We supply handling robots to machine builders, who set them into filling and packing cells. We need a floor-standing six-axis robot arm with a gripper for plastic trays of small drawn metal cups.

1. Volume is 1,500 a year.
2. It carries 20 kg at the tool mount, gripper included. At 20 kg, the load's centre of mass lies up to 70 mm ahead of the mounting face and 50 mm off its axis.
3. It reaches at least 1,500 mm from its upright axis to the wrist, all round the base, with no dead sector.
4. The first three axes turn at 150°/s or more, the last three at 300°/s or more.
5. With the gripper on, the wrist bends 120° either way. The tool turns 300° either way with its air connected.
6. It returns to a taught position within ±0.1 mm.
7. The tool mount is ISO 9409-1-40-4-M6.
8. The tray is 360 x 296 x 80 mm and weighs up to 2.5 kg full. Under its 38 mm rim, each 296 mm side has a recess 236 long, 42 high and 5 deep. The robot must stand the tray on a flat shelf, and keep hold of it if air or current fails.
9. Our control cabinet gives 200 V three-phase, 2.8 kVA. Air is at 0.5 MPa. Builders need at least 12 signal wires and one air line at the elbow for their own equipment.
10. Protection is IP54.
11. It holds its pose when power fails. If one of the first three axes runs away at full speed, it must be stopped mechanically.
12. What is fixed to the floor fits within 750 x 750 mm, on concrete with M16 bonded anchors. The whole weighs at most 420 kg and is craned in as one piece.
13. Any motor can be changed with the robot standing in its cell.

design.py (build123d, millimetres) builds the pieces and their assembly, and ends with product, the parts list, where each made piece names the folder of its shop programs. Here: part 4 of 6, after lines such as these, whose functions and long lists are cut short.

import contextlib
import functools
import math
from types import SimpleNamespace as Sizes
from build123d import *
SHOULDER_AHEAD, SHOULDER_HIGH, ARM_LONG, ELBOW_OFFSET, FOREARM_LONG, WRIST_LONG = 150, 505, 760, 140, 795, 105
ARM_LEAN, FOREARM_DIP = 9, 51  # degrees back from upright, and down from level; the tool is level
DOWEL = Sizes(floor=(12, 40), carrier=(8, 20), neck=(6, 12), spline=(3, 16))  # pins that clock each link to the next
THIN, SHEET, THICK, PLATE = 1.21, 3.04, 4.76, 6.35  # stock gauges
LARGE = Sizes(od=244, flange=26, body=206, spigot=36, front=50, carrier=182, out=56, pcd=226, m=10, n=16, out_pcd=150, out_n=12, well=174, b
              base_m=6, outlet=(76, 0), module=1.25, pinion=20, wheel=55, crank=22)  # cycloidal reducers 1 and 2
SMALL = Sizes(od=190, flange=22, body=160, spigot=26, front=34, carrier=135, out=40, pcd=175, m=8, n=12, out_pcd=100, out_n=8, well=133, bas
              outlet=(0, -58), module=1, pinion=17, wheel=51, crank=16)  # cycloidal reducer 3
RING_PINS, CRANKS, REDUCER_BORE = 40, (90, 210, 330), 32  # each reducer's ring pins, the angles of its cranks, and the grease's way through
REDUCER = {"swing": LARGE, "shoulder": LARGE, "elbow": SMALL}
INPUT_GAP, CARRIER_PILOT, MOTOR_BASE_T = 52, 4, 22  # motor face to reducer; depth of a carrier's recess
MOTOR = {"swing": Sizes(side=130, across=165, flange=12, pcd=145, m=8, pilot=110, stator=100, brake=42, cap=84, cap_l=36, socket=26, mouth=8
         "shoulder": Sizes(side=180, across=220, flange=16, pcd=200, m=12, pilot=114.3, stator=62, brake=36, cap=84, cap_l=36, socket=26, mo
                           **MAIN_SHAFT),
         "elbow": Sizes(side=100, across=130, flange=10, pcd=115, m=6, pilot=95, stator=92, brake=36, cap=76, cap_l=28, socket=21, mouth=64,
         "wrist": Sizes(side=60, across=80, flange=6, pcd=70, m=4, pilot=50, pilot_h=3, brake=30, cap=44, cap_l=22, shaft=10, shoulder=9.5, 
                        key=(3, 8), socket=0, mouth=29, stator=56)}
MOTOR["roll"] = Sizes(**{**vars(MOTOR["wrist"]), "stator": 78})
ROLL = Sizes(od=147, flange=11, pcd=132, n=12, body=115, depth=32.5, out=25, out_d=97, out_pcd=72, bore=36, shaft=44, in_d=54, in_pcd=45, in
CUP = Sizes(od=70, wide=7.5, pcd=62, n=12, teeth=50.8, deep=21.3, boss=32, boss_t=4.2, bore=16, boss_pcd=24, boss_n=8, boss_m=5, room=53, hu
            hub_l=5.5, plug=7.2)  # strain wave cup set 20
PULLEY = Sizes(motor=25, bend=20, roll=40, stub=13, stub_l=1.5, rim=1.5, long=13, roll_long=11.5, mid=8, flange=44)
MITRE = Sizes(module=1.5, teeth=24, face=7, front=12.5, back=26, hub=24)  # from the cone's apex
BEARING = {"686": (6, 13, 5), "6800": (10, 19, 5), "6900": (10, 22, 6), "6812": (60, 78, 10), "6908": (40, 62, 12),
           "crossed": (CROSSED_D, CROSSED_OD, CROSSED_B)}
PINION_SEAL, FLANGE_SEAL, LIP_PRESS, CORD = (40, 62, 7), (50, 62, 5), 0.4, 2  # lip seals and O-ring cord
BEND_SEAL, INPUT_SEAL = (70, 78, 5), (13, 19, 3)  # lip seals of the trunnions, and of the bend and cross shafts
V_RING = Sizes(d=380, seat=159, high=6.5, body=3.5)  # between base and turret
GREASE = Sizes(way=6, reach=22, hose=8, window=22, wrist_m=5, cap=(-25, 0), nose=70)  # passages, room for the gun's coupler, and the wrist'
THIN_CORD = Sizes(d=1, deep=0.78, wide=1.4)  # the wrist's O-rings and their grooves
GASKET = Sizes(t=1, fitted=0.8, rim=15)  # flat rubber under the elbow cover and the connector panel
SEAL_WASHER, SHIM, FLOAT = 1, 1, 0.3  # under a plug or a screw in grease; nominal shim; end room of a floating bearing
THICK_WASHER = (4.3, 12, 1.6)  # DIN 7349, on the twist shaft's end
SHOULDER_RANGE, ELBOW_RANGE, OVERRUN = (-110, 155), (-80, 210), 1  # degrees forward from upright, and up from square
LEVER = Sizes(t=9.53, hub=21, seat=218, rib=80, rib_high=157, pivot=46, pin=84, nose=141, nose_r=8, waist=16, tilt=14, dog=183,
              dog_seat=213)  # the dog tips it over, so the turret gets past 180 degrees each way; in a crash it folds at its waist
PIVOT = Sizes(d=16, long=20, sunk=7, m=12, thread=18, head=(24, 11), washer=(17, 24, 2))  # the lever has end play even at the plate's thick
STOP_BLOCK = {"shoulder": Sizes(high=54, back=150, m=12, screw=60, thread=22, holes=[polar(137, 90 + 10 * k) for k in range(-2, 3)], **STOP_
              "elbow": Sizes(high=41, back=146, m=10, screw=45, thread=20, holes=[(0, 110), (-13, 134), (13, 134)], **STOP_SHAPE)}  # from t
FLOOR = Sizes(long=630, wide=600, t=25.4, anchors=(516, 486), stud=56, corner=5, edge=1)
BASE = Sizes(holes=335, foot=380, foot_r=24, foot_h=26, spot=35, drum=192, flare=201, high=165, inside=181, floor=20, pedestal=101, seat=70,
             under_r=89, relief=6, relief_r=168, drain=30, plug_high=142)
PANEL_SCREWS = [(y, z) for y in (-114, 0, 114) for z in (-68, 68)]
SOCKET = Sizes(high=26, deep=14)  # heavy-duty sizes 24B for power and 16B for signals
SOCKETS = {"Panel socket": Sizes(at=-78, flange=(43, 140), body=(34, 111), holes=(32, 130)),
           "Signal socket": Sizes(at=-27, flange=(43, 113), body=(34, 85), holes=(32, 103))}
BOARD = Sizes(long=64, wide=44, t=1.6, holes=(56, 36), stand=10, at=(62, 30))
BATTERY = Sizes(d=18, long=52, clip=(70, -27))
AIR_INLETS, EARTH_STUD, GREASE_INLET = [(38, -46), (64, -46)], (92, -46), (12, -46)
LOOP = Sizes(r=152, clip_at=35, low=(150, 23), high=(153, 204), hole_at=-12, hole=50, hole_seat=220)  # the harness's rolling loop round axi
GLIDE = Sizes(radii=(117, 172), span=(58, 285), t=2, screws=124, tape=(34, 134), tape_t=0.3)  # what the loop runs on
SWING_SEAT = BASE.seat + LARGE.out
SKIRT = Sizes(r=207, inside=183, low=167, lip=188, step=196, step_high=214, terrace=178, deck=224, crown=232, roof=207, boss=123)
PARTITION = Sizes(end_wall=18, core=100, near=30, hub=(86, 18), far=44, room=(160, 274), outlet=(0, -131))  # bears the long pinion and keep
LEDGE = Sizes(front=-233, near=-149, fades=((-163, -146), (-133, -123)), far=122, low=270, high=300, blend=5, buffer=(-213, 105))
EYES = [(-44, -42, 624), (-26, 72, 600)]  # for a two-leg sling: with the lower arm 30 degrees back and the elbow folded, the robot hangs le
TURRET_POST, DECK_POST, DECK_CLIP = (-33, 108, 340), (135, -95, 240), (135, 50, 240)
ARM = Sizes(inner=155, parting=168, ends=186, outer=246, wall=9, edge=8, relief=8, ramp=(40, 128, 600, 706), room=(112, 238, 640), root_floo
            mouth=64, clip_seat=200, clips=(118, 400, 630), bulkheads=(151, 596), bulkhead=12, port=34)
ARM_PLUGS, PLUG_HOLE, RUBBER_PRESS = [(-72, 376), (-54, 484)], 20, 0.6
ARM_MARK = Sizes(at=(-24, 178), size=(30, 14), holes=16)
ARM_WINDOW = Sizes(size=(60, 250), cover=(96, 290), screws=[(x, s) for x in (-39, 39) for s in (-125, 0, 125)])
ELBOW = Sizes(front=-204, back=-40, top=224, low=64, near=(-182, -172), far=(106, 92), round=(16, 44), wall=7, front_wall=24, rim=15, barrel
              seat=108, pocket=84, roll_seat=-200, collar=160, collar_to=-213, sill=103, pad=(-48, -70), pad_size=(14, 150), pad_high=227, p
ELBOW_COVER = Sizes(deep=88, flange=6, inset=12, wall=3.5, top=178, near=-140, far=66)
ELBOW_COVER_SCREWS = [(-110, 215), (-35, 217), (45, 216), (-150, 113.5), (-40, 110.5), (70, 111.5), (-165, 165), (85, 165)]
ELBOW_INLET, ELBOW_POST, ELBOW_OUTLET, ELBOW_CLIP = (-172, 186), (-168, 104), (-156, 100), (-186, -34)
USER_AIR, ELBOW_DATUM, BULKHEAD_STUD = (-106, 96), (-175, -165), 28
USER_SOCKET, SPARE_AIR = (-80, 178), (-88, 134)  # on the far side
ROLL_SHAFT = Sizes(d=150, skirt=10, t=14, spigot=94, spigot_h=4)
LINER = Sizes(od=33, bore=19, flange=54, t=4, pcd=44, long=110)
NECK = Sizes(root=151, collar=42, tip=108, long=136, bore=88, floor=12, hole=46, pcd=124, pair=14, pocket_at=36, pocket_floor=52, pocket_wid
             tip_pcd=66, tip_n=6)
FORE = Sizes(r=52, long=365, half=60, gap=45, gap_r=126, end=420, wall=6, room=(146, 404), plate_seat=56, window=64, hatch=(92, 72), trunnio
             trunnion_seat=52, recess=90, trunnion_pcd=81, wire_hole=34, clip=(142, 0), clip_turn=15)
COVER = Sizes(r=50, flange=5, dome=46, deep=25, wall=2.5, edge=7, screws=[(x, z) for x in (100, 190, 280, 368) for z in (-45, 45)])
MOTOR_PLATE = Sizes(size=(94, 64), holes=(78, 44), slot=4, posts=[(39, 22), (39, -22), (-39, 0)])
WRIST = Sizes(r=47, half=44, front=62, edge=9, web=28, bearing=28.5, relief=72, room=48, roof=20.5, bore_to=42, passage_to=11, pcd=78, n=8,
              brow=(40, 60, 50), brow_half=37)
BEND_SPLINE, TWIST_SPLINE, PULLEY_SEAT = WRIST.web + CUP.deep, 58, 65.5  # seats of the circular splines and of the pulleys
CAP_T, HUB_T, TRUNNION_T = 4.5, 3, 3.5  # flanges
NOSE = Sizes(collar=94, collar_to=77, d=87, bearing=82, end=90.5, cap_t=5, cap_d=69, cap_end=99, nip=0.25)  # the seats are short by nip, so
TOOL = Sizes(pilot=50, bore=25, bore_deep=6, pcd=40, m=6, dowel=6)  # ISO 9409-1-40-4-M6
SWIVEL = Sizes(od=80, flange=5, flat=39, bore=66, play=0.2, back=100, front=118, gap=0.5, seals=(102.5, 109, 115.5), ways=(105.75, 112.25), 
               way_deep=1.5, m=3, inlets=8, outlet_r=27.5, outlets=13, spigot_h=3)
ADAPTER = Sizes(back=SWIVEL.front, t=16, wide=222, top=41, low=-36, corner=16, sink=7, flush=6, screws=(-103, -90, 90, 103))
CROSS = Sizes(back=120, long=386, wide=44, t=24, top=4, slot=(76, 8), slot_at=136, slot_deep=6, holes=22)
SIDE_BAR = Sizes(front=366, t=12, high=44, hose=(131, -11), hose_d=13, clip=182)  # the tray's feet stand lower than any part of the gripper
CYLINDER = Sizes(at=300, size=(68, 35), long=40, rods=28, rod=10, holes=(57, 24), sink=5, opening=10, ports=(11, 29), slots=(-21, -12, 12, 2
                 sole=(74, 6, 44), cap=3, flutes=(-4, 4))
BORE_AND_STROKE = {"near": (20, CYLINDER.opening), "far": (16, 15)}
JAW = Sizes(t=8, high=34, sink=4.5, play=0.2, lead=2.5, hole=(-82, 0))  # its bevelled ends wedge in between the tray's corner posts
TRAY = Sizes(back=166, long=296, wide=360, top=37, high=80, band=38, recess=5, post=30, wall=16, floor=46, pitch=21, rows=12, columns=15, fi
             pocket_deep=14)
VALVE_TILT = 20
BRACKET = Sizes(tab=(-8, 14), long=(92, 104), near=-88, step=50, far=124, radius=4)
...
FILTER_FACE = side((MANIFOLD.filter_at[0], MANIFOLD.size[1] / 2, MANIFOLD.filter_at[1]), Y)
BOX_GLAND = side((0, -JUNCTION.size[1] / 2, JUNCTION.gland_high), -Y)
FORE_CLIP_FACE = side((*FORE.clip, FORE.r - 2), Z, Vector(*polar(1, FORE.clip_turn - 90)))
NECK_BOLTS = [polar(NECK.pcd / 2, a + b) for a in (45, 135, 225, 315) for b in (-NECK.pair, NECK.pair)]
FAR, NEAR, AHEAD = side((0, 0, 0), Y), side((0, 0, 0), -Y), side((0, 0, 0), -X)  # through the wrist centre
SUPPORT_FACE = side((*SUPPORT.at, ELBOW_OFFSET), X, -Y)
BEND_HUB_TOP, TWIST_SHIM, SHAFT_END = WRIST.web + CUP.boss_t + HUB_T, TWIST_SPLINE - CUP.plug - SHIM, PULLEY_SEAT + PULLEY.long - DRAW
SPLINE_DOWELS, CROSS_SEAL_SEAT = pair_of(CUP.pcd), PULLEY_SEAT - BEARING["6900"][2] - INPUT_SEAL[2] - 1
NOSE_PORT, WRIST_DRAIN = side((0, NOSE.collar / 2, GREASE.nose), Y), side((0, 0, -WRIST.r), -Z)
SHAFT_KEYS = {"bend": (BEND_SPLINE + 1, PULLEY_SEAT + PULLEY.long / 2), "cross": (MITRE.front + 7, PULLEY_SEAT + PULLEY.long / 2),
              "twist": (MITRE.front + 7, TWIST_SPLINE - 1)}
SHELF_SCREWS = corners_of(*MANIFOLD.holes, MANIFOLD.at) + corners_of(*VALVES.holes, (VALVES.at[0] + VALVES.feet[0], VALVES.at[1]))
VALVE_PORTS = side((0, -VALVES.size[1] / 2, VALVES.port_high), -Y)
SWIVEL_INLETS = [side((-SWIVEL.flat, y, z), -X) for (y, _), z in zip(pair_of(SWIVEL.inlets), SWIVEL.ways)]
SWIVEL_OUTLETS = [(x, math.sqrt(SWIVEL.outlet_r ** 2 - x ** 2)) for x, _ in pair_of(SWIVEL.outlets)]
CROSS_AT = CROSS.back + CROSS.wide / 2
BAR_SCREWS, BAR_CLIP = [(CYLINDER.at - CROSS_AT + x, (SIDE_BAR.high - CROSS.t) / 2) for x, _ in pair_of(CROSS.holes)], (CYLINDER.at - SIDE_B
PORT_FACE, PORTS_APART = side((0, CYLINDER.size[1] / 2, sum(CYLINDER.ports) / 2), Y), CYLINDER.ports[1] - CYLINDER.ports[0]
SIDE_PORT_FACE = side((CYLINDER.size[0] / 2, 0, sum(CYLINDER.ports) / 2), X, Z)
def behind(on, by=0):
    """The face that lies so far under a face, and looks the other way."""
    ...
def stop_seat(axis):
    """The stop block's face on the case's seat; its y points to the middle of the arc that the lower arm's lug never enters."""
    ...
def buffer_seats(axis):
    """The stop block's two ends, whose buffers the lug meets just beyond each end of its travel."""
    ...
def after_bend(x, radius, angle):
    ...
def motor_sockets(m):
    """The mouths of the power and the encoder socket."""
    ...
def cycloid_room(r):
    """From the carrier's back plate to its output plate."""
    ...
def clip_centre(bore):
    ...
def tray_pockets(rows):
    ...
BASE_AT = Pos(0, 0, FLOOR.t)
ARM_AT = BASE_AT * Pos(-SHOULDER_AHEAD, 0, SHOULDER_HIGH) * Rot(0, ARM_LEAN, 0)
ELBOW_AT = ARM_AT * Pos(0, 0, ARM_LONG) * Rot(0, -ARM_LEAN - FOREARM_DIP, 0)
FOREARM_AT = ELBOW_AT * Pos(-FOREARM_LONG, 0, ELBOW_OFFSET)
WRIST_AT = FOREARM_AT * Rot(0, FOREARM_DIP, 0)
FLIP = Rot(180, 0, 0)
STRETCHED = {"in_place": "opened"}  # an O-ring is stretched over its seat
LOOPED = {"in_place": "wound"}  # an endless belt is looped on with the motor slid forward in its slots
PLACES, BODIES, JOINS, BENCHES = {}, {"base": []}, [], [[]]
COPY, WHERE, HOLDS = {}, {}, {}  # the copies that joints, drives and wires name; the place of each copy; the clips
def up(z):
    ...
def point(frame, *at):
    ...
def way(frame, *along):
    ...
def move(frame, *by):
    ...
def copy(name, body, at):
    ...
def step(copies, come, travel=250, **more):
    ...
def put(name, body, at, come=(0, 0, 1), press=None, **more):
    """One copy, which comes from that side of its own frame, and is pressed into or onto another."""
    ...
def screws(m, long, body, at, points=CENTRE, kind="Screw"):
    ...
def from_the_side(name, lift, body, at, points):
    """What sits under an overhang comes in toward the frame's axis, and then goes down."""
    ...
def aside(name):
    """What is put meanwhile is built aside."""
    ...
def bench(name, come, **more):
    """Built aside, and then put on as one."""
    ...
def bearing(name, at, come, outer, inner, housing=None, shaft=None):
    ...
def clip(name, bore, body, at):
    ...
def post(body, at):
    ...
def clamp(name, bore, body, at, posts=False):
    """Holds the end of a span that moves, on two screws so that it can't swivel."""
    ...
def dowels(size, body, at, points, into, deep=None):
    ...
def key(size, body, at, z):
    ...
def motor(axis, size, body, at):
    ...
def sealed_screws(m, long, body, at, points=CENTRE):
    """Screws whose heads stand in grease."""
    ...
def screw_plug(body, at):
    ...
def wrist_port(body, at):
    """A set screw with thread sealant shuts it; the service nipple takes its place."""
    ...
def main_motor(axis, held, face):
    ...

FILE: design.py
def main_drive(axis, link, held, turned_link, turn=0):
    """Seal, cycloidal reducer and motor go into the link held; the carrier belongs to the other link, and stands turned with it.
    The swing motor stands under the barrel, so it is screwed to its base on the bench; the other two go on last, from outside."""
    r, seat = REDUCER[axis], link * CASE_SEAT[axis].location
    size, face, seal = "Elbow" if r is SMALL else "Main", seat * up(-r.spigot - INPUT_GAP), up(-PINION_SEAL[2] - 1)
    if PINION_EXTRA[axis]:  # this bearing's seat is bored together with the reducer's
        bearing("Bearing 6908", link * PARTITION_FACE.location * up(-PARTITION_BORE), (0, 0, 1), held, f"{axis} rotor", "Turret-1")
        put("Pinion seal", held, link * PARTITION_FACE.location * up(-PINION_SEAL[2]), press="Turret-1")
        screw_plug(held, seat * Pos(*PARTITION.outlet))
    else:
        with bench(f"{axis} motor base", way(seat), travel=320):
            base = put(f"{axis.title()} motor base", held, face)
            put("Pinion seal", held, face * up(MOTOR_BASE_T) * seal, press=base)
            put(f"{size} O-ring", held, face * up(MOTOR_BASE_T / 2), **STRETCHED)
            screw_plug(held, face * FLIP * Pos(*r.outlet))
            if axis == "swing":
                main_motor(axis, held, face)
        sealed_screws(r.base_m, 35, held, face * up(MOTOR_BASE_T), circle_of(r.base_pcd, 8))
    (z0, z1), carrier = cycloid_room(r), seat * Rot(0, 0, turn)
    meshed = lambda angle: Rot(0, 0, angle + 180 + (180 + (angle + turn) * r.pinion) / r.wheel)
    with bench(f"{axis} reducer", way(seat)):
        COPY[f"{axis} cranks"] = [copy(f"{size} reducer crank", f"{axis} crank {k + 1}", carrier * Pos(*at) * meshed(CRANKS[k]))
                                  for k, at in enumerate(crank_places(r))]
        COPY[f"{axis} discs"] = [copy(f"{size} reducer disc", f"{axis} discs", carrier * up(z + 0.3) * Rot(0, 0, a)) for z, a in ((z0, 0), ((z0 + z1) / 2, 120))]
        output, case = copy(f"{size} reducer carrier", turned_link, carrier), copy(f"{size} reducer case", held, seat)
        COPY[f"{axis} output"] = output if axis == "shoulder" else case  # on the other two axes the carrier stands and the case turns
        step([output, case, *COPY[f"{axis} cranks"], *COPY[f"{axis} discs"],
              *[copy(f"{size} reducer bearing", held, seat * up(z)) for z in (z0 - 12, z1)], copy(f"{size} reducer seal", held, seat * up(r.front) * FLIP)],
             way(seat))
        put(f"{size} O-ring", held, seat * up(-8), **STRETCHED)
        dowels(DOWEL.carrier, turned_link, carrier * up(r.out), [(r.out_pcd / 2, 0)], output)
        put("Grease elbow" if axis == "swing" else "Grease nipple", turned_link, carrier * up(r.out))
    screws(r.m, 45 if r is LARGE else 40, held, seat * up(r.flange), circle_of(r.pcd, r.n))
    if axis != "swing":
        main_motor(axis, held, face * up(-PINION_EXTRA[axis]))
        b, at = STOP_BLOCK[axis], link * stop_seat(axis).location
        with bench(f"{axis} stop", way(at)):
            put("Stop block" if axis == "shoulder" else "Elbow stop block", held, at)
            for on in buffer_seats(axis):
                put(f"{axis.title()} buffer", held, at * on.location, travel=30)
        screws(b.m, b.screw, held, at * up(b.high - b.sink), b.holes)  # class 12.9


def pulley_flange(body, at):
    put("Pulley flange", body, at * up(PULLEY.long))
    screws(4, 8, body, at * up(PULLEY.long + THIN), kind="Button screw")


def pulley(teeth, body, at, flanged=True):
    label = put(f"Pulley {teeth}T", body, at)
    if flanged:
        pulley_flange(body, at)
    return label


def wrist_motor(axis, link, body, driven):
    """A motor with its plate and pulley, and then the belt to the pulley driven. In the forearm the belt slides on before this pulley's flange."""
    m, face = MOTOR["wrist"], link * MOTOR_FACE[axis].location
    come = way(face * FLIP if axis == "roll" else face)
    with bench(f"{axis} motor", come):
        motor(axis, axis if axis in MOTOR else "wrist", body, face)
        put("Motor plate", body, face)
        screws(m.m, 10, body, face * FLIP * up(m.flange), circle_of(m.pcd, 4))
        driver = pulley(PULLEY.motor, f"{axis} rotor", face * up(m.shoulder), flanged=axis == "roll")
    COPY[f"{axis} belt"] = [driver, driven, put(f"{axis.title()} belt", body, face * Pos(-belt_centres(axis), 0, m.shoulder + PULLEY.mid), **LOOPED)]
    if axis != "roll":
        pulley_flange(f"{axis} rotor", face * up(m.shoulder))
    screws(4, 12, body, *((face * FLIP, MOTOR_PLATE.posts) if axis == "roll" else (face * up(THICK), corners_of(*MOTOR_PLATE.holes))))


def build_base_and_turret():
    put("Floor plate", "base", Pos(0, 0, 0))
    dowels(DOWEL.floor, "base", BASE_AT, FLOOR_DOWELS, "Floor plate-1")
    with bench("base and turret", [0, 0, 1]):
        base, lever = put("Base", "base", BASE_AT), BASE_AT * LEVER_SEAT.location
        screw_plug("base", BASE_AT * BASE_PLUG.location)
        COPY["base earth"] = screws(4, 6, "base", BASE_AT * BASE_EARTH.location)[0]
        put("Glide ring", "base", BASE_AT * up(BASE.floor))
        screws(4, 8, "base", BASE_AT * up(BASE.floor + GLIDE.t), GLIDE_SCREWS, "Button screw")
        JOINS.append([put("Glide tape", "base", BASE_AT), base, "glue"])
        put("V-ring", "base", BASE_AT * up(V_RING.seat), press=base)
        put("Stop pin", "base", lever * Pos(0, LEVER.pin, -PIN_DEEP), press=base)
        room = PIVOT.long - PIVOT.sunk - PIVOT.washer[2]
        put("Stop lever", "stop lever", lever * Rot(0, 0, -LEVER.tilt) * up((room - LEVER.t) / 2))
        put("Lever washer", "base", lever * up(room))
        put("Shoulder screw", "base", lever * up(-PIVOT.sunk))
        with aside("turret"):
            turret = put("Turret", "turret", BASE_AT)
            put("Stop pin", "turret", BASE_AT * DOG_SEAT.location * up(-DOG_DEEP), press=turret)
            for at in DECK_FIXTURE:
                put("Deck plug", "turret", BASE_AT * Pos(*at, SKIRT.roof + 3), (0, 0, -1), press=turret)
            main_drive("swing", BASE_AT, "turret", "base")
            put("Deck grommet", "turret", BASE_AT * DECK_HOLE.location, press=turret)
            clamp("loop high", TRUNK, "turret", BASE_AT * LOOP_HIGH.location)
        clamp("loop low", TRUNK, "base", BASE_AT * LOOP_LOW.location)  # both clamps close on the harness while the turret still hangs beside the open base
        step(["@turret"], [0, 0, 1])
        screws(12, 40, "base", BASE_AT * up(BASE.seat - CARRIER_GRIP) * FLIP, circle_of(LARGE.out_pcd, LARGE.out_n))
    seat = BASE_AT * up(BASE.foot_h - 2)
    from_the_side("Washer M16", 10, "base", seat, corners_of(BASE.holes, BASE.holes))
    from_the_side("Screw M16x50", 54, "base", seat * up(3), corners_of(BASE.holes, BASE.holes))
    put("Top plate", "turret", BASE_AT * TOP_FACE.location)
    screws(8, 12, "turret", BASE_AT * TOP_FACE.location * up(SHEET), kind="Button screw")
    put("Zero mark", "turret", BASE_AT * TOP_FACE.location * Pos(*TOP_MARK, SHEET))
    screws(5, 12, "turret", BASE_AT * TOP_FACE.location * up(2 * SHEET), TOP_MARK_SCREWS)
    step([copy("Lifting eye", "turret", BASE_AT * Pos(*at) * Rot(0, 0, a)) for at, a in zip(EYES, (-30, 90))], [0, 0, 1])
    put("Buffer", "turret", BASE_AT * Pos(*LEDGE.buffer, LEDGE.high - 1.7), path=[[0, 0, 24], [-60, 60, 0]])
    clip("deck", CONDUIT, "turret", post("turret", BASE_AT * Pos(*DECK_CLIP)) * Rot(0, 0, 15))
    clip("deck post", BRANCH, "turret", post("turret", BASE_AT * Pos(*DECK_POST)) * Rot(0, 0, -35))
    clamp("turret post", CONDUIT, "turret", BASE_AT * TURRET_POST_FACE.location, posts=True)
    main_drive("shoulder", BASE_AT, "turret", "lower arm", ARM_LEAN)


def build_lower_arm():
    arm = put("Lower arm", "lower arm", ARM_AT, (0, 1, 0))
    screws(12, 40, "lower arm", ARM_AT * behind(ARM_SEATS[0][1], CARRIER_GRIP).location, circle_of(LARGE.out_pcd, LARGE.out_n))
    for at in ARM_PLUGS:
        put("Hole plug", "lower arm", ARM_AT * side((at[0], ARM.inner, at[1]), -Y).location, press=arm)
    JOINS.append([put("Arm guard", "lower arm", ARM_AT * side((0, ARM.inner, 0), -Y).location), arm, "glue"])
    put("Zero mark", "lower arm", ARM_AT * MARK_FACE.location, path=[[0, -10, 0], [0, 0, 60]])
    screws(5, 12, "lower arm", ARM_AT * MARK_FACE.location * up(SHEET), pair_of(ARM_MARK.holes))
    for name, port, seat in zip(("arm low", "arm high"), ARM_PORTS, ARM_CLAMPS):
        at = ARM_AT * port.location
        JOINS.append([put("Arm grommet", "lower arm", at, path=[move(at, 0, 0, ARM.bulkhead + 6), [0, 80, 0]]), arm, "snap"])
        clamp(name, TRUNK, "lower arm", ARM_AT * seat.location)
    clip("arm middle", UPPER, "lower arm", ARM_AT * ARM_CLIP.location)
    COPY["arm earth"] = screws(4, 6, "lower arm", ARM_AT * ARM_EARTH.location)[0]


def build_elbow():
    seat, on = ELBOW_AT * ROLL_SEAT.location, lambda face: ELBOW_AT * face.location
    with bench("elbow", [0, -1, 0]):
        put("Elbow housing", "elbow", ELBOW_AT)
        main_drive("elbow", ELBOW_AT, "elbow", "lower arm", ARM_LEAN + FOREARM_DIP)
        with bench("roll reducer", way(seat)):
            COPY["roll reducer"] = step([copy("Roll reducer input", "roll input", seat), copy("Roll reducer output", "forearm", ROLL_SHAFT_AT * up(-ROLL.out)),
                                         copy("Roll reducer housing", "elbow", seat)], way(seat))
            wheel = put("Roll pulley", "roll input", seat * FLIP * up(ROLL.in_end))
            screws(4, 16, "roll input", seat * FLIP * up(ROLL.in_end + PULLEY.roll_long), circle_of(ROLL.in_pcd, 6))
        screws(5, 20, "elbow", seat * up(ROLL.flange), circle_of(ROLL.pcd, ROLL.n))
        wrist_motor("roll", ELBOW_AT, "elbow", wheel)
        put("Cable support", "elbow", on(SUPPORT_FACE) * up(SUPPORT.t) * FLIP, (0, 0, -1))
        screws(4, 10, "elbow", on(SUPPORT_FACE) * up(SUPPORT.t), [p[::-1] for p in pair_of(SUPPORT.holes)])
        put("Conduit gland", "elbow", on(ELBOW_FAR(ELBOW_INLET)))
        put("Elbow gland", "elbow", on(OUTLET_FACE) * Rot(0, 0, ELBOW_GLAND.turn))
        put("User socket", "elbow", on(ELBOW_FAR(USER_SOCKET)))
        COPY["air outlets"] = [put("Supply elbow", "elbow", on(AIR_FACE) * Rot(0, 0, 42)), put("Air bulkhead", "elbow", on(ELBOW_FAR(SPARE_AIR)))]
        clamp("elbow post", CONDUIT, "elbow", on(ELBOW_POST_FACE), posts=True)
    screws(12, 40, "lower arm", ARM_AT * behind(ARM_SEATS[1][1], CARRIER_GRIP).location, circle_of(SMALL.out_pcd, SMALL.out_n))
    top = ROLL_SHAFT_AT * up(ROLL_SHAFT.t + ROLL_SHAFT.spigot_h)
    put("Roll shaft", "forearm", ROLL_SHAFT_AT)
    screws(5, 25, "forearm", top, circle_of(ROLL.out_pcd, ROLL.n))
    dowels(DOWEL.neck, "forearm", ROLL_SHAFT_AT * up(ROLL_SHAFT.t), [(NECK.pcd / 2, 0)], "Roll shaft-1")
    put("Cable liner", "forearm", top)
    screws(4, 10, "forearm", top * up(LINER.t), circle_of(LINER.pcd, 3))


def mitre_stack(which, at, housing, held, turning, far_bearing, turn=0):
    """Two bearings and their spacer in the housing, and the shaft with its mitre gear through them."""
    wide = BEARING["6900"][2]
    bearing("Bearing 6900", at * up(MITRE.back), (0, 0, -1), held, turning, housing)
    if which == "cross":
        put("Input seal", held, at * up(CROSS_SEAL_SEAT + INPUT_SEAL[2]) * FLIP, (0, 0, -1), press=housing)
    put(f"{which.title()} spacer", turning, at * up(MITRE.back + wide))
    bearing("Bearing 6900", at * up(far_bearing - wide), (0, 0, 1), held, turning, housing)
    with bench(f"{which} shaft", way(at * FLIP)):
        put(f"{which.title()} shaft", turning, at * Rot(0, 0, turn))
        key("wrist", turning, at * Rot(0, 0, turn), SHAFT_KEYS[which][0])
        COPY[f"{which} gear"] = put("Mitre gear", turning, at * Rot(0, 0, turn))
        put("Shim", turning, at * up(MITRE.back - SHIM))  # chosen to set the backlash

def build_wrist():
    ahead, half_tooth = WRIST_AT * AHEAD.location, 180 / MITRE.teeth - FOREARM_DIP
    spline = ahead * up(TWIST_SPLINE) * FLIP
    body = put("Wrist body", "wrist", WRIST_AT)
    for on in (FAR, NEAR):
        bearing("Bearing 6812", WRIST_AT * on.location * up(WRIST.bearing), (0, 0, 1), "wrist", "forearm", body)
        put("Bend seal", "wrist", WRIST_AT * on.location * up(WRIST.half) * FLIP, (0, 0, -1), press=body)
    wrist_port("wrist", WRIST_AT * WRIST_DRAIN.location)
    with bench("twist cartridge", way(ahead)):
        put("Wrist nose", "wrist", ahead)
        wrist_port("wrist", ahead * NOSE_PORT.location)
        put("Nose O-ring", "wrist", ahead * up((TWIST_SPLINE + WRIST.front) / 2), **STRETCHED)
        bearing("Crossed roller", ahead * up(NOSE.bearing), (0, 0, 1), "wrist", "flange")
        with bench("tool flange", way(ahead)):  # its dowel is m6 in H7, drawn at its nominal size
            dowels(DOWEL.neck, "flange", ahead * up(WRIST_LONG), [(0, -TOOL.pcd / 2)], put("Tool flange", "flange", ahead))
        put("Clamp ring", "flange", ahead, (0, 0, -1))
        cup = put("Twist flexspline", "flange", spline)
        put("Clamp hub", "flange", spline * up(-CUP.deep))
        screws(CUP.boss_m, 16, "flange", spline * up(CUP.boss_t + HUB_T - CUP.deep), circle_of(CUP.boss_pcd, CUP.boss_n))
        with bench("twist spline", way(spline)):  # its dowels line up nose and carrier
            dowels(DOWEL.spline, "wrist", spline, SPLINE_DOWELS, put("Twist circular spline", "wrist", spline), DOWEL.spline[1] - CUP.wide - CAP_T)
        with bench("twist input", way(spline)):
            mitre_stack("twist", ahead, put("Twist carrier", "wrist", ahead), "wrist", "twist input", TWIST_SHIM, half_tooth)
            put("Shim", "twist input", ahead * up(TWIST_SHIM))
            key("wrist", "twist input", ahead * Rot(0, 0, half_tooth), SHAFT_KEYS["twist"][1])
            COPY["twist reducer"] = [put("Twist wave generator", "twist input", spline * Rot(0, 0, -half_tooth), (0, 0, -1)), cup]
            put("Large washer", "twist input", ahead * up(TWIST_SPLINE + CUP.hub_l))
            screws(4, 8, "twist input", ahead * up(TWIST_SPLINE + CUP.hub_l + THICK_WASHER[2]), kind="Button screw")
        screws(3, 16, "wrist", spline * up(CUP.wide + CAP_T), circle_of(CUP.pcd, CUP.n))
    put("Cap O-ring", "wrist", ahead * up(NOSE.end - THIN_CORD.deep / 2))
    put("Flange seal", "wrist", ahead * up(NOSE.cap_end) * FLIP, (0, 0, -1), press=put("Seal cap", "wrist", ahead))
    put("Swivel ring", "wrist", ahead)
    screws(4, 45, "wrist", ahead * up(NOSE.end + NOSE.cap_t + SWIVEL.flange), circle_of(WRIST.pcd, WRIST.n))


def build_forearm():
    far, near, neck = FOREARM_AT * FAR.location, FOREARM_AT * NEAR.location, ROLL_SHAFT_AT * up(ROLL_SHAFT.t)
    cup_at, flange = WRIST_AT * FAR.location * up(BEND_SPLINE), up(FORE.trunnion_seat + TRUNNION_T)
    shim = up(WRIST.bearing + BEARING["6812"][2])  # the two are chosen to centre the wrist and to preload its bearings by 0.02 to 0.05
    with bench("forearm", way(neck)):
        fork = put("Forearm", "forearm", FOREARM_AT)
        put("Grommet", "forearm", FOREARM_AT * side((FORE.end + 3, 0, 0), X).location, press=fork)
        dowels(DOWEL.neck, "forearm", FOREARM_AT * side((FORE.end, 0, 0), X).location, [(NECK.tip_pcd / 2, 0)], fork)
        put("Neck", "forearm", neck, (0, 0, -1))
        screws(8, 25, "forearm", neck * up(NECK.long - NECK.floor) * FLIP, circle_of(NECK.tip_pcd, NECK.tip_n))
        with bench("wrist", way(FOREARM_AT, -1, 0, 0)):
            build_wrist()
        with bench("bend trunnion", way(far)):
            put("Bend trunnion", "forearm", far)
            put("Bend shim", "forearm", far * shim, (0, 0, -1))
        screws(4, 10, "forearm", far * flange, circle_of(FORE.trunnion_pcd, 8))
        with bench("twist trunnion", way(near)):
            mitre_stack("cross", near, put("Twist trunnion", "forearm", near), "forearm", "cross shaft", PULLEY_SEAT)
            put("Bend shim", "forearm", near * shim, (0, 0, -1))
            key("wrist", "cross shaft", near, SHAFT_KEYS["cross"][1])
            twist_wheel = pulley(DRIVEN["twist"], "cross shaft", near * up(PULLEY_SEAT))
        screws(4, 10, "forearm", near * flange, circle_of(FORE.trunnion_pcd, 8))
        cup = put("Bend flexspline", "wrist", cup_at)
        put("Clamp hub", "wrist", cup_at * up(-CUP.deep))
        screws(CUP.boss_m, 16, "wrist", cup_at * up(BEND_HUB_TOP - BEND_SPLINE), circle_of(CUP.boss_pcd, CUP.boss_n))
        put("Bend circular spline", "forearm", far * up(BEND_SPLINE))
        with bench("bend input", way(far)):
            shaft = put("Bend shaft", "bend input", far)
            key("wrist", "bend input", far, SHAFT_KEYS["bend"][0])
            COPY["bend reducer"] = [put("Bend wave generator", "bend input", far * up(BEND_SPLINE), (0, 0, -1)), cup]
            put("Circlip", "bend input", far * up(BEND_SPLINE - CUP.hub_l - 1), (0, 0, -1))
            bearing("Bearing 686", far * up(BEND_HUB_TOP - BEARING["686"][2]), (0, 0, -1), "wrist", "bend input", shaft=shaft)
        with bench("bend cap", way(far)):
            cap, seat = put("Bend cap", "forearm", far), far * up(PULLEY_SEAT - BEARING["6800"][2])
            bearing("Bearing 6800", seat, (0, 0, -1), "forearm", "bend input", cap)
            put("Input seal", "forearm", seat * FLIP, press=cap)
            sealed_screws(GREASE.wrist_m, 5, "forearm", far * up(BEND_SPLINE + CUP.wide + CAP_T), [GREASE.cap])  # its head keeps it off the flexspline
        screws(3, 16, "forearm", far * up(BEND_SPLINE + CUP.wide + CAP_T), circle_of(CUP.pcd, CUP.n))
        key("wrist", "bend input", far, SHAFT_KEYS["bend"][1])
        wrist_motor("bend", FOREARM_AT, "forearm", pulley(DRIVEN["bend"], "bend input", far * up(PULLEY_SEAT)))
        wrist_motor("twist", FOREARM_AT, "forearm", twist_wheel)
    from_the_side("Screw M8x50", 54, "forearm", neck * up(NECK.pocket_at), NECK_BOLTS)


def close_covers():
    panel, cover = (at * up(GASKET.fitted) for at in (BASE_AT * PANEL_FACE.location, ELBOW_AT * ELBOW_BACK.location))
    inside, squeezed = lambda at: panel * Pos(*at) * FLIP, up(-(GASKET.t + GASKET.fitted) / 2)
    put("Panel gasket", "base", panel * squeezed)
    with bench("connector panel", way(panel)):
        put("Connector panel", "base", panel)
        for name, s in SOCKETS.items():
            put(name, "base", panel * Pos(s.at, 0, PLATE))
            screws(4, 10, "base", panel * Pos(s.at, 0, PLATE + 4), corners_of(*s.holes))
        COPY["air inlets"] = [put("Air bulkhead", "base", panel * Pos(*at, PLATE)) for at in AIR_INLETS]
        put("Grease bulkhead", "base", panel * Pos(*GREASE_INLET, PLATE))
        put("Grease nipple", "base", panel * Pos(*GREASE_INLET, PLATE + 12))
        step([copy("Bulkhead nut", "base", inside(at)) for at in (*AIR_INLETS, GREASE_INLET)], way(panel * FLIP))
        COPY["panel earth"] = screws(4, 6, "base", inside(EARTH_STUD))[0]
        step([copy("Board standoff", "base", inside(at)) for at in corners_of(*BOARD.holes, BOARD.at)], way(panel * FLIP))
        put("Battery board", "base", inside(BOARD.at) * up(BOARD.stand))
        screws(3, 6, "base", inside(BOARD.at) * up(BOARD.stand + BOARD.t), corners_of(*BOARD.holes))
        at = inside(BATTERY.clip) * Rot(0, 0, -90)
        with bench("battery", way(at)):
            holder = put(f"Clip {BATTERY.d}", "base", at)
            JOINS.append([put("Battery", "base", at * side(clip_centre(BATTERY.d), Y).location * up(-BATTERY.long / 2)), holder, "clamp"])
        screws(6, 10, "base", at * up(CLIP.foot))
    screws(5, 16, "base", panel * up(PLATE), PANEL_SCREWS)
    put("Harness cover", "lower arm", ARM_AT * ARM_COVER_FACE.location)
    screws(5, 12, "lower arm", ARM_AT * ARM_COVER_FACE.location * up(SHEET), ARM_WINDOW.screws)
    put("Elbow gasket", "elbow", cover * squeezed)
    put("Elbow cover", "elbow", cover)
    screws(5, 16, "elbow", cover * up(ELBOW_COVER.flange), ELBOW_COVER_SCREWS)
    for on in (FAR, NEAR):
        put("Side cover", "forearm", FOREARM_AT * on.location * up(FORE.half))
        screws(4, 12, "forearm", FOREARM_AT * on.location * up(FORE.half + COVER.flange - 1), COVER.screws)


def build_tooling():
    pad = ELBOW_AT * ELBOW_PAD.location
    shelf = pad * after_bend(BRACKET.tab[1], BRACKET.radius, VALVE_TILT) * up(SHEET)
    with bench("valves", way(pad)):
        put("Valve bracket", "elbow", pad)
        supply, terminal = shelf * Pos(*MANIFOLD.at), shelf * Pos(*VALVES.at)
        for names, at, holes, long in ((("Air manifold",), supply, corners_of(*MANIFOLD.holes), 16),
                                       (("Valve terminal",), terminal, corners_of(*VALVES.holes, (VALVES.feet[0], 0)), 16),
                                       (("Junction box", "Box latch"), supply * up(MANIFOLD.size[2]), corners_of(*JUNCTION.holes), 12)):
            step([copy(name, "elbow", at) for name in names], way(at))
            if at is supply:
                put("Air filter", "elbow", at * FILTER_FACE.location, travel=30)
            screws(4, long, "elbow", at * up(UNIT_FOOT), holes)
        put("Box gland", "elbow", WHERE["Junction box-1"] * BOX_GLAND.location)
        step([copy("Lock nut M4", "elbow", shelf * Pos(*p, -SHEET) * FLIP) for p in SHELF_SCREWS], way(shelf * FLIP), 30)
    screws(6, 12, "elbow", pad * up(SHEET), [p[::-1] for p in pair_of(ELBOW.pad_holes)])
    put("Supply elbow", "elbow", WHERE["Air manifold-1"] * MANIFOLD_INLET.location)
    ports = terminal * VALVE_PORTS.location
    step([copy("Silencer", "elbow", ports * Pos(x, 0)) for x in VALVES.exhausts], way(ports), path=[move(ports, 0, 0, 6), move(shelf, 0, 0, 120)])
    COPY["valve ports"] = [put("Air elbow", "elbow", ports * Pos(x, 0) * Rot(0, 0, 135), path=[move(ports, 0, 0, 6), move(shelf, 0, 0, 120)])
                           for x in VALVES.ports]
    clamp("dress elbow", DRESS, "elbow", ELBOW_AT * ELBOW_CLIP_FACE.location)
    clamp("dress forearm", DRESS, "forearm", FOREARM_AT * FORE_CLIP_FACE.location)
    ahead, mid = WRIST_AT * AHEAD.location, CROSS.top - SIDE_BAR.high / 2
    COPY["ring ports"] = [put("Swivel fitting", "wrist", ahead * on.location, travel=30) for on in SWIVEL_INLETS]
    with bench("swivel hub", way(ahead)):
        hub = put("Swivel hub", "flange", ahead)
        dowels(DOWEL.neck, "flange", ahead * up(SWIVEL.front), [(0, -TOOL.pcd / 2)], hub)
        for z in SWIVEL.seals:
            put("Swivel O-ring", "flange", ahead * up(z), **STRETCHED)
        COPY["hub ports"] = [put("Swivel fitting", "flange", ahead * Pos(*p, SWIVEL.front), travel=30) for p in SWIVEL_OUTLETS]
    put("Adapter plate", "flange", ahead * up(ADAPTER.back))
    screws(6, 30, "flange", ahead * up(ADAPTER.back + ADAPTER.t - ADAPTER.flush), circle_of(TOOL.pcd, 4))
    with bench("gripper", way(ahead)):
        put("Cross plate", "flange", WRIST_AT * Pos(-CROSS_AT, 0, CROSS.top - CROSS.t) * Rot(0, 0, 90))
        for hand, out in (("near", -Y), ("far", Y)):
            face = lambda y, along=X: WRIST_AT * side(Vector(-CYLINDER.at, 0, mid) + out * y, out, along).location
            outer, jaw = CROSS.long / 2 + SIDE_BAR.t, face(CROSS.long / 2 - CYLINDER.opening) * FLIP
            step([copy("Side bar", "flange", face(CROSS.long / 2) if hand == "near" else face(outer) * FLIP)], way(face(0)))
            screws(6, 25, "flange", face(outer), [(x, -y * out.Y) for x, y in BAR_SCREWS])
            at = face(outer, X * -out.Y)
            name = "Cylinder" if hand == "near" else "Far cylinder"
            COPY[f"{hand} cylinder"] = step([copy(f"{name} body", "flange", at),
                                             *(copy(f"{name} rod", f"{hand} jaw", at * Pos(*p)) for p in pair_of(CYLINDER.rods))], way(at))
            screws(4, 45, "flange", at * up(CYLINDER.long - CYLINDER.sink), corners_of(*CYLINDER.holes))
            if hand == "near":
                COPY["side ports"] = [put("Air fitting", "flange", at * SIDE_PORT_FACE.location * Pos(*p), travel=20) for p in pair_of(PORTS_APART)]
            COPY[f"{hand} valve"] = put("Check valve", "flange", at * PORT_FACE.location * Rot(0, 0, 180 * (hand == "far")))
            put("Jaw", f"{hand} jaw", jaw, path=[move(jaw, 0, 0, 10), [0, 0, 80]])
            screws(4, 10, f"{hand} jaw", jaw * up(JAW.t - JAW.sink), pair_of(CYLINDER.rods))
            clip(f"{hand} bar", FOUR_HOSES if hand == "near" else TWO_HOSES, "flange", face(outer) * Pos(BAR_CLIP[0], -BAR_CLIP[1] * out.Y) * Rot(0, 0, -90 * out.Y))
    tray = WRIST_AT * Pos(-TRAY.back - TRAY.long / 2, 0, TRAY.top - TRAY.high)
    screws(6, 20, "flange", ahead * up(ADAPTER.back + ADAPTER.sink) * FLIP, [(y, CROSS.top - CROSS.t / 2) for y in ADAPTER.screws])
    put("Tray", "flange", tray)
    for slug in step([copy("Slug", "flange", tray * Pos(*p, TRAY.floor - TRAY.pocket_deep)) for p in tray_pockets(TRAY.filled)], [0, 0, 1]):
        JOINS.append([slug, "Tray-1", "rests"])


def anchor_robot():
    """On site the robot, bolted to its plate, comes down over the anchors; here they go in from above."""
    for name, z in (("Anchor", FLOOR.stud), ("Washer M16", FLOOR.t), ("Nut M16", FLOOR.t + 3)):
        step([copy(name, "base", Pos(*p, z)) for p in corners_of(*FLOOR.anchors)], [0, 0, 1])


ROLL_SHAFT_AT = FOREARM_AT * AHEAD.location * up(-FORE.end - NECK.long - ROLL_SHAFT.t)

# ================================================================ Joints, drives and names of bought units
BLUE, ZINC = "#1048b8 paint", "zinc steel"
IRON, DUCTILE, DIE_ALU, POM, RUBBER = "cast iron", "ductile iron", "aluminium A380", "acetal (POM)", "rubber NBR"
STEEL, C45, CASE_STEEL, ALU, CAST_ALU = "mild steel S235", "steel C45", "case-hardening steel 16MnCr5", "aluminium 6061-T6", "aluminium A356"
MOTOR_NAME = {size: f"AC servo motor 200 V {rating}, with 24 V holding brake and absolute encoder" for size, rating in
              (("swing", "1.3 kW, 8.3 N m"), ("shoulder", "1.8 kW, 11.5 N m"), ("elbow", "600 W, 3.8 N m"), ("roll", "400 W, 1.27 N m"),
               ("wrist", "220 W, 0.7 N m"))}
MAIN_REDUCER, ELBOW_REDUCER = "two-stage cycloidal reducer 244, 111 to 1, 1078 N m", "two-stage cycloidal reducer 190, 121 to 1, 412 N m"
ROLL_REDUCER = "strain wave reducer, hollow unit 32, 50 to 1, 76 N m, bore 36"
BEND_REDUCER, TWIST_REDUCER = "strain wave reducer, cup set 20 with inward hub and boss for 8 x M5, 100 to 1, 40 N m", "strain wave reducer, cup set 20 with inward hub and boss for 8 x M5, 50 to 1, 25 N m"
TWIN_ROD = {hand: "twin-rod compact air cylinder, bore {}, stroke {}".format(*sizes) for hand, sizes in BORE_AND_STROKE.items()}
JUNCTION_BOX = "junction box with latched hood and side entry M25, 24 V"
JAW_FORCE = {"near": (280, 310), "far": (180, 200)}  # N at 0.5 MPa, with and without the seals' friction
RATINGS = {"swing": (780, 2190, 170), "shoulder": (1078, 2690, 170), "elbow": (390, 1020, 175), "roll": (39.2, 117, 355), "bend": (39.2, 82, 345),
           "twist": (19.6, 56, 525)}  # N m rated and peak, degrees a second
RATIOS = {"swing": 111, "shoulder": -111, "elbow": -121, "roll": -50, "bend": -100, "twist": -50}


def threads(part):
    return [{"male": f.kind == "stud", "d": f.d, "pitch": f.pitch, "from": point(f.on.location, *p), "to": point(f.on.location, *p, -f.long)}
            for f in part.features if f.kind in ("tap", "stud") for p in f.points]


def bought(name, material, finish, grams, part, **more):
    return {"bought": name, "material": material, "finish": finish, "grams": grams, **({"threads": threads(part)} if threads(part) else {}), **more}


def hinge(name, on, moves, frame, axis=(0, 0, 1), travel=None):
    return {"name": name, "type": "hinge", "on": on, "moves": moves, "at": point(frame), "axis": way(frame, *axis), **({"range": travel} if travel else {})}


def joints():
    """Ranges count from the pose as drawn. The shoulder is positive forward, elbow and bend upward."""
    fold = ARM_LEAN + FOREARM_DIP
    links = {"swing": "turret", "shoulder": "turret", "elbow": "elbow", "roll": "elbow", "bend": "forearm", "twist": "forearm"}
    return [hinge("swing", "base", "turret", BASE_AT * up(SWING_SEAT), travel=[-180, 180]),
            hinge("shoulder", "turret", "lower arm", ARM_AT, (0, -1, 0), [ARM_LEAN + angle for angle in SHOULDER_RANGE]),
            hinge("elbow", "lower arm", "elbow", ELBOW_AT, (0, 1, 0), [fold + angle for angle in ELBOW_RANGE]),  # between the two arms; the controller counts this axis from the level
            hinge("roll", "elbow", "forearm", ROLL_SHAFT_AT, travel=[-200, 200]),
            hinge("bend", "forearm", "wrist", WRIST_AT, (0, 1, 0), [-140 - FOREARM_DIP, 140 - FOREARM_DIP]),
            hinge("twist", "wrist", "flange", WRIST_AT * AHEAD.location * up(WRIST_LONG), travel=[-360, 360]),
            *[hinge(f"{axis} rotor", link, f"{axis} rotor", WHERE[COPY[f"{axis} motor"][1]]) for axis, link in links.items()],
            *[hinge(f"{axis} crank {k + 1}", link, f"{axis} crank {k + 1}", WHERE[crank])
              for axis, link in zip(REDUCER, ("base", "lower arm", "lower arm")) for k, crank in enumerate(COPY[f"{axis} cranks"])],
            *[hinge(f"{axis} discs", links[axis], f"{axis} discs", WHERE[COPY[f"{axis} discs"][0]]) for axis in REDUCER],
            hinge("stop lever", "base", "stop lever", WHERE["Stop lever-1"], travel=[0, 2 * LEVER.tilt]),
            hinge("roll input", "elbow", "roll input", ROLL_SHAFT_AT),
            hinge("bend input", "forearm", "bend input", WHERE["Bend wave generator-1"]),
            hinge("twist input", "wrist", "twist input", WHERE["Twist shaft-1"]),
            hinge("cross shaft", "wrist", "cross shaft", WHERE["Cross shaft-1"]),  # its bearings are in the forearm, on the bend axis; its turns are counted from the wrist
            *[{**hinge(f"{hand} jaw", "flange", f"{hand} jaw", WHERE[COPY[f"{hand} cylinder"][0]], travel=[0, CYLINDER.opening]), "type": "slide"}
              for hand in ("near", "far")]]


def couples():
    return [*[{"follows": f"{axis} discs", "drive": axis, "ratio": math.copysign(1, RATIOS[axis]), "between": [COPY[f"{axis} discs"][0], COPY[f"{axis} output"]],
               "unit": True} for axis in REDUCER],
            *[{"follows": f"{axis} crank {k + 1}", "drive": f"{axis} discs", "ratio": -RING_PINS, "between": [crank, COPY[f"{axis} discs"][0]], "unit": True}
              for axis in REDUCER for k, crank in enumerate(COPY[f"{axis} cranks"])],
            *[{"follows": f"{axis} rotor", "drive": f"{axis} crank 1", "ratio": -abs(RATIOS[axis]) / RING_PINS,
               "between": [COPY[f"{axis} pinion"], COPY[f"{axis} cranks"][0]]} for axis in REDUCER],
            *[{"follows": f"{axis} input", "drive": axis, "ratio": RATIOS[axis], "between": COPY[f"{axis} reducer"][:2], "unit": True}
              for axis in ("roll", "bend", "twist")],
            {"follows": "cross shaft", "drive": "twist input", "ratio": -1, "between": [COPY["cross gear"], COPY["twist gear"]]},
            *[{"follows": f"{axis} rotor", "drive": driver, "between": COPY[f"{axis} belt"][:2], "belt": COPY[f"{axis} belt"][2]}
              for axis, driver in (("roll", "roll input"), ("bend", "bend input"), ("twist", "cross shaft"))]]


def drives():
    return [*[{"joint": axis, "by": COPY[f"{axis} motor"][:2], "rated": rated, "peak": peak, "speed": speed, "brake": True,
               **({"with": "bend"} if axis == "twist" else {})} for axis, (rated, peak, speed) in RATINGS.items()],
            *[{"joint": f"{hand} jaw", "by": COPY[f"{hand} cylinder"][:2], "rated": rated, "peak": peak, "speed": 100}
              for hand, (rated, peak) in JAW_FORCE.items()]]


# ================================================================ Wiring inside the covers
# The controller stands in its own cabinet, with the mains breaker and the fuses, and feeds the two panel sockets:
# - power socket: 200 V three-phase from one servo amplifier an axis, each with its earth. Axes 1 to 3 take 10.7, 16.7 and 5.5 A (28, 40 and 15 A at
#   the most) through 40 A contacts; axes 4 to 6 take 2.8, 2 and 2 A (8.5, 6 and 6 A) through 10 A contacts, as do the 24 V, 0.5 A from one brake output
#   an axis. The cabinet's stop circuit opens the amplifiers' contactors and drops the brakes
# - signal socket: 5 V, 0.15 A and the serial pair of each encoder, in a cable whose screen has a pin in every plug and is earthed at the amplifier;
#   16 user wires to the socket on the elbow, 24 V, 1 A
# - battery board: 3.6 V from the lithium pack, behind a 0.25 A fuse and a diode, keeps each encoder's count of turns
# - air: two 6 mm hoses from the panel to the elbow, 0.5 MPa
# The cell's overhead conduit brings the valve its 24 V, 0.05 A; two 4 mm hoses go from it through the swivel to both cylinders.
# With no current the valve keeps the jaws shut, and with no air the check valves do.
MOTOR_WIRE = {"swing": ("AWG14", 10.7), "shoulder": ("4 mm2", 16.7), "elbow": ("AWG18", 5.5), "roll": ("AWG20", 2.8), "bend": ("AWG22", 2), "twist": ("AWG22", 2)}
ENCODER_CABLE = {"Arm": ("4x0.14 screened twisted pair robot cable", 3.8), "Wrist": ("4x0.14 screened twisted pair FEP torsion cable", 2.8)}
USER_WIRES, WRIST_PLUGS = 16, {"wrist power": ("Micro-Fit 2x6", (-45, 8, 192)), "wrist signal": ("Micro-Fit 2x7", (-45, 38, 192))}
IN_THE_BASE = ("main power", "power", "signal", "battery", "base earth", "panel earth", "air in 1", "air in 2", "box", "loop low", "loop high", "hole")
AIR_LINES = ("opens", "closes")


def end(on, by, at, out, frame=None, **more):
    """A wire end on a copy; its places and ways count in that copy's frame."""
    frame = frame or WHERE[on]
    return {"on": on, "by": by, "at": point(frame, *at), "out": way(frame, *out), **{k: way(frame, *v) if k in ("row", "exit") else v for k, v in more.items()}}


def spot(frame, at, along, **more):
    return {"at": point(frame, *at), "along": way(frame, *along), **more}


def led(frame, *points):
    return [point(frame, *at) for at in points]


def covered(cover, *via):
    return {"via": list(via), "cover": cover}


def hose(d, start, finish, colour="black"):
    return {"kind": f"PU hose {d} mm {colour}", "d": d, "from": start, "to": finish}


def elbow_mouth(fitting, d):
    return end(fitting, "fitting", AIR_ELBOW[d].mouth, (1, 0, 0))


def motor_ends(axis):
    m, (*_, brake, encoder) = MOTOR.get(axis, MOTOR["wrist"]), COPY[f"{axis} motor"]
    plugs = {26: ("M23 6", "M12 8"), 21: ("M17 6", "M12 8"), 0: ("Micro-Fit 2x3", "Nano-Fit 2x4")}[m.socket]
    angled = {"swing": [{"exit": (0, 0.3, 1)}, {}], "elbow": [{"exit": (0, 0.7, -0.7)}] * 2}.get(axis, [{}, {}])
    return {f"{axis} {name}": end(on, by, mouth, (1, 0, 0), row=(0, 1, 0), fitted_in_place=axis not in ("swing", "shoulder"),
                                  keyed="by the length of their leads", **more)
            for name, on, by, mouth, more in zip(("motor", "encoder"), (brake if m.socket else encoder, encoder), plugs, motor_sockets(m), angled)}


def feed(harness, axis, source, to=None):
    """An axis's motor, brake, signal and battery wires; source and to give for each the end and the last pin before them."""
    (size, amps), n = MOTOR_WIRE[axis], list(MOTOR_WIRE).index(axis) + 1
    power, brake, signal, battery = zip(source, to or [(f"{axis} motor", 0), (f"{axis} motor", 4), (f"{axis} encoder", 0), (f"{axis} encoder", 5)])
    phases = [(f"{net}{n}", f"{size} PTFE flex 600 V {colour}", load)
              for net, colour, load in (("U", "red", amps), ("V", "white", amps), ("W", "blue", amps), ("PE", "green-yellow", 0))]
    for pair, leads in ((power, phases), (brake, [(f"BRAKE{n}{pole}", "AWG24 PTFE flex black", 0.5) for pole in "AB"]),
                        (battery, [(f"BAT{n}", "AWG26 PTFE flex orange", 0.01), ("GND", "AWG26 PTFE flex grey", 0.01)])):
        harness["wires"] += [[net, *(f"{name}.{before + pin}" for name, before in pair), kind, load] for pin, (net, kind, load) in enumerate(leads, 1)]
    lines = ("PG5V", "red", 0.15), ("PG0V", "black", 0.15), ("DATA_P", "blue", 0.05), ("DATA_N", "white", 0.05), ("SCREEN", "screen", 0)
    cores = [[f"{net}{n}", *(str(before + pin) for _, before in signal), colour, load] for pin, (net, colour, load) in enumerate(lines, 1)]
    kind, d = ENCODER_CABLE[harness["name"]]
    harness["cables"].append({"kind": kind, "d": d, "from": signal[0][0], "to": signal[1][0], "cores": cores})


def wrist_pins(axis):
    k = ("bend", "twist").index(axis)
    return [("wrist power", 6 * k), ("wrist power", 6 * k + 4), ("wrist signal", 7 * k), ("wrist signal", 7 * k + 5)]


def wrist_plugs(out, mate):
    """The plug pairs under the elbow cover, at which the forearm comes off and the roll belt is changed."""
    return {name: {"by": by, "body": "elbow", "at": point(ELBOW_AT, *at), "out": way(ELBOW_AT, out, 0, 0), "row": way(ELBOW_AT, 0, 1, 0),
                   "mates": f"{mate}.{name}", "fitted_in_place": True} for name, (by, at) in WRIST_PLUGS.items()}

def arm_harness():
    base, elbow, ends = BASE_AT, ELBOW_AT, wrist_plugs(-1, "Wrist")
    harness = {"name": "Arm", "after": HOLDS["loop low"]["by"], "ends": ends, "wires": [], "cables": []}
    for name, socket, pins, amps, y in (("main power", "Panel socket-1", 12, 40, -24), ("power", "Panel socket-1", 36, 10, 24), ("signal", "Signal socket-1", 72, 10, 0)):
        ends[name] = end("Connector panel-1", f"heavy-duty {pins}", (0, y, -SOCKET.deep), (0, 0, -1), WHERE[socket], drawn=socket, amps=amps, keyed="by size")
    ends["battery"] = {"board": "Battery board-1", "ref": "J3"}
    ends["user"] = end("Elbow housing-1", f"M23 {USER_WIRES}", (0, 0, -BULKHEAD_STUD), (0, 0, -1), WHERE["User socket-1"], drawn="User socket-1",
                       fitted_in_place=True)
    for pin, (name, size, out) in enumerate((("arm earth", "AWG18", (0, 1, 0)), ("base earth", "AWG14", (-1, 0, 0)), ("panel earth", "AWG14", (-1, 0, 0))), 34):
        ends[name] = end(COPY[name], "ring M4", (0, 0, 0), out, row=(0, 0, 1))
        harness["wires"].append(["PE", f"power.{pin}", f"{name}.1", f"{size} PTFE green-yellow"])
    for k, axis in enumerate(MOTOR_WIRE):
        in_forearm = axis in ("bend", "twist")
        ends.update({} if in_forearm else motor_ends(axis))
        phases = ("main power", 4 * k) if axis in REDUCER else ("power", 4 * k)
        feed(harness, axis, [phases, ("power", 2 * k), ("signal", 5 * k), ("battery", 2 * k)], wrist_pins(axis) if in_forearm else None)
    harness["wires"] += [[f"USER{n}", f"signal.{48 + n}", f"user.{n}", "AWG24 PTFE flex yellow", 1] for n in range(1, USER_WIRES + 1)]
    for n, inlet, outlet, stud_long in zip((1, 2), COPY["air inlets"], COPY["air outlets"], (AIR_ELBOW[6].stud, BULKHEAD_STUD)):
        ends[f"air in {n}"] = end(inlet, "fitting", (0, 0, -BULKHEAD_STUD), (0, 0, -1))
        ends[f"air out {n}"] = end(outlet, "fitting", (0, 0, -stud_long), (0, 0, -1))
        harness["cables"].append(hose(6, f"air in {n}", f"air out {n}"))
    holds = {**{name: HOLDS[name] for name in ("loop low", "loop high", "deck", "deck post", "turret post", "arm low", "arm middle", "arm high", "elbow post")},
             "box": spot(base, (196, 8, 52), (-0.87, 0.5, 0)), "hole": spot(WHERE["Deck grommet-1"], (0, 0, -4), (0, 0, 1), by="Deck grommet-1"),
             **{name: spot(WHERE[by], (0, 0, -4), (0, 0, 1), by=by) for name, by in (("port low", "Arm grommet-1"), ("port high", "Arm grommet-2"))},
             "gland": spot(WHERE["Conduit gland-1"], (0, 0, 14), (0, 0, 1), by="Conduit gland-1"), "fan": spot(elbow, (-148, 60, 182), (0.65, -0.75, 0)),
             "outlet": spot(WHERE["Elbow gland-1"], (ELBOW_GLAND.mouth - 10, 0, ELBOW_GLAND.neck + ELBOW_GLAND.bend), (1, 0, 0), by="Elbow gland-1"),
             "motor fork": spot(elbow, (-80, -184, -52), (0.4, 0.5, -0.75))}
    runs = [["main power", 140, "box"], ["power", 165, *led(base, (245, -70, 100)), "box"], ["signal", 155, *led(base, (250, -30, 108)), "box"],
            ["panel earth", 185, *led(base, (275, 70, 75), (245, 55, 60)), "box"], ["base earth", 105, *led(base, (226, 20, 60)), "box"],
            ["battery", 175, *led(base, (240, 30, 115)), "box"], ["air in 1", 100, "box"], ["air in 2", 110, "box"],
            covered("sleeve", "box", 115, "loop low"), covered("sleeve", "loop high", 180, *led(base, (152, 45, 168), (154, 2, 158), (150, -27, 180)), "hole"),
            # in the loop the wires lie loose in grease, so that each bends by itself
            ["loop low", 880, *led(base, *[(*polar(LOOP.r + 6, a), z) for a, z in ((85, 38), (136, 40), (169, 68), (179, 113), (169, 158), (136, 186), (85, 188))]),
             "loop high"],
            covered("sleeve", "hole", 125, "swing motor"), covered("sleeve", "hole", 210, *led(base, (150, -45, 330)), "swing encoder"),
            covered("sleeve", "hole", 165, "deck post"), covered("sleeve", "deck post", 208, *led(base, (70, -170, 345)), "shoulder motor"),
            covered("sleeve", "deck post", 278, *led(base, (45, -200, 360)), "shoulder encoder"),
            covered("sleeve", "hole", 190, "deck"), covered("conduit 23", "deck", 360, *led(base, (90, 185, 300), (20, 218, 262)), "turret post"),
            # across shoulder and elbow a spiral guard armours the trunk, since no conduit bends so far; the sleeve runs on under it
            covered("spiral", "turret post", 375, "arm low"), covered("spiral", "arm high", 420, "elbow post"),
            covered("sleeve", "arm low", 37, "port low", 248, "arm middle", 194, "port high", 38, "arm high"),
            covered("conduit 23", "elbow post", 150, *led(elbow, (-174, 200, 164)), "gland"), covered("sleeve", "gland", 71, "fan"),
            ["arm middle", 65, "arm earth"],
            ["fan", 115, *led(elbow, (-105, 34, 182)), "user"], ["fan", 270, *led(elbow, (-100, -30, 150), (-100, -90, 102)), "air out 1"],
            ["fan", 140, *led(elbow, (-100, 26, 160)), "air out 2"],
            ["fan", 195, *led(elbow, (-60, -10, 175)), "roll motor"], ["fan", 200, *led(elbow, (-60, -10, 165)), "roll encoder"], ["fan", 120, "wrist power"],
            ["fan", 105, "wrist signal"],
            covered("sleeve", "fan", 355, *led(elbow, (-110, -35, 150), (-125, -95, 102), (-156, -170, 100), (-151, -204, 92)), "outlet"),
            covered("conduit 23", "outlet", 133, "motor fork"),
            covered("sleeve", "motor fork", 135, "elbow motor"), covered("sleeve", "motor fork", 115, "elbow encoder")]
    for name, place in {**ends, **holds}.items():  # all above the deck hangs coiled on the turret until the arm is built
        if name not in IN_THE_BASE:
            place["after"] = "@forearm"
    return {**harness, "holds": holds, "runs": runs}


def wrist_harness():
    elbow, fore, tie = ELBOW_AT, FOREARM_AT, WHERE["Cable support-1"] * after_bend(SUPPORT.foot, SUPPORT.radius, 90)
    harness = {"name": "Wrist", "after": "@forearm", "ends": {**wrist_plugs(1, "Arm"), **motor_ends("bend"), **motor_ends("twist")}, "wires": [], "cables": []}
    for axis in ("bend", "twist"):
        feed(harness, axis, wrist_pins(axis))
    holds = {"support": spot(tie, (SUPPORT.tie, 0, SUPPORT.t + WRIST_WIRES / 2), (1, 0, 0), tie="Cable support-1"),
             "grommet": spot(WHERE["Grommet-1"], (0, 0, -4), (0, 0, 1), by="Grommet-1")}
    runs = [["wrist power", 105, *led(elbow, (10, 8, 165)), "support"], ["wrist signal", 120, *led(elbow, (12, 22, 165)), "support"],
            ["support", 361, *led(elbow, (-150, 0, 140), (-245, 0, 140)), "grommet"],  # loose wires along the roll axis, which twist by 200 degrees in 350 mm
            *[["grommet", 70, *led(fore, (392, 22, z)), f"twist {name}"] for name, z in (("motor", -5), ("encoder", 5))],
            *[["grommet", 200, *led(fore, (385, y, 22), (345, y - 5, 38), (300, y - 15, 30)), f"bend {name}"] for name, y in (("motor", -6), ("encoder", 2))]]
    return {**harness, "holds": holds, "runs": runs}


def battery_lead():
    ends = {"pack": end("Battery-1", "lead", (0, 0, 0), (0, 0, -1), row=(1, 0, 0), pitch=3), "plug": {"board": "Battery board-1", "ref": "J1"}}
    return {"name": "Battery lead", "after": "@battery", "ends": ends, "holds": {}, "runs": [covered("twisted", "pack", 40, "plug")],
            "wires": [["CELL1", "pack.1", "plug.1", "AWG26 red", 0.01], ["GND", "pack.2", "plug.2", "AWG26 black", 0.01]]}


def grease_hose():
    """From the nipple on the connector panel to the foot of the swing reducer."""
    ends = {"panel": end("Grease bulkhead-1", "fitting", (0, 0, -BULKHEAD_STUD), (0, 0, -1)), "reducer": elbow_mouth("Grease elbow-1", GREASE.hose)}
    return {"name": "Grease hose", "after": "@turret", "ends": ends, "holds": {}, "runs": [["reducer", 305, *led(BASE_AT, (100, 0, 33), (190, -14, 30)), "panel"]],
            "cables": [{**hose(GREASE.hose, "panel", "reducer"), "kind": "PA12 hose 8x6"}]}


def fitting_mouth(fitting):
    return end(fitting, "fitting", (0, 0, AIR_FITTING.long), (0, 0, 1))
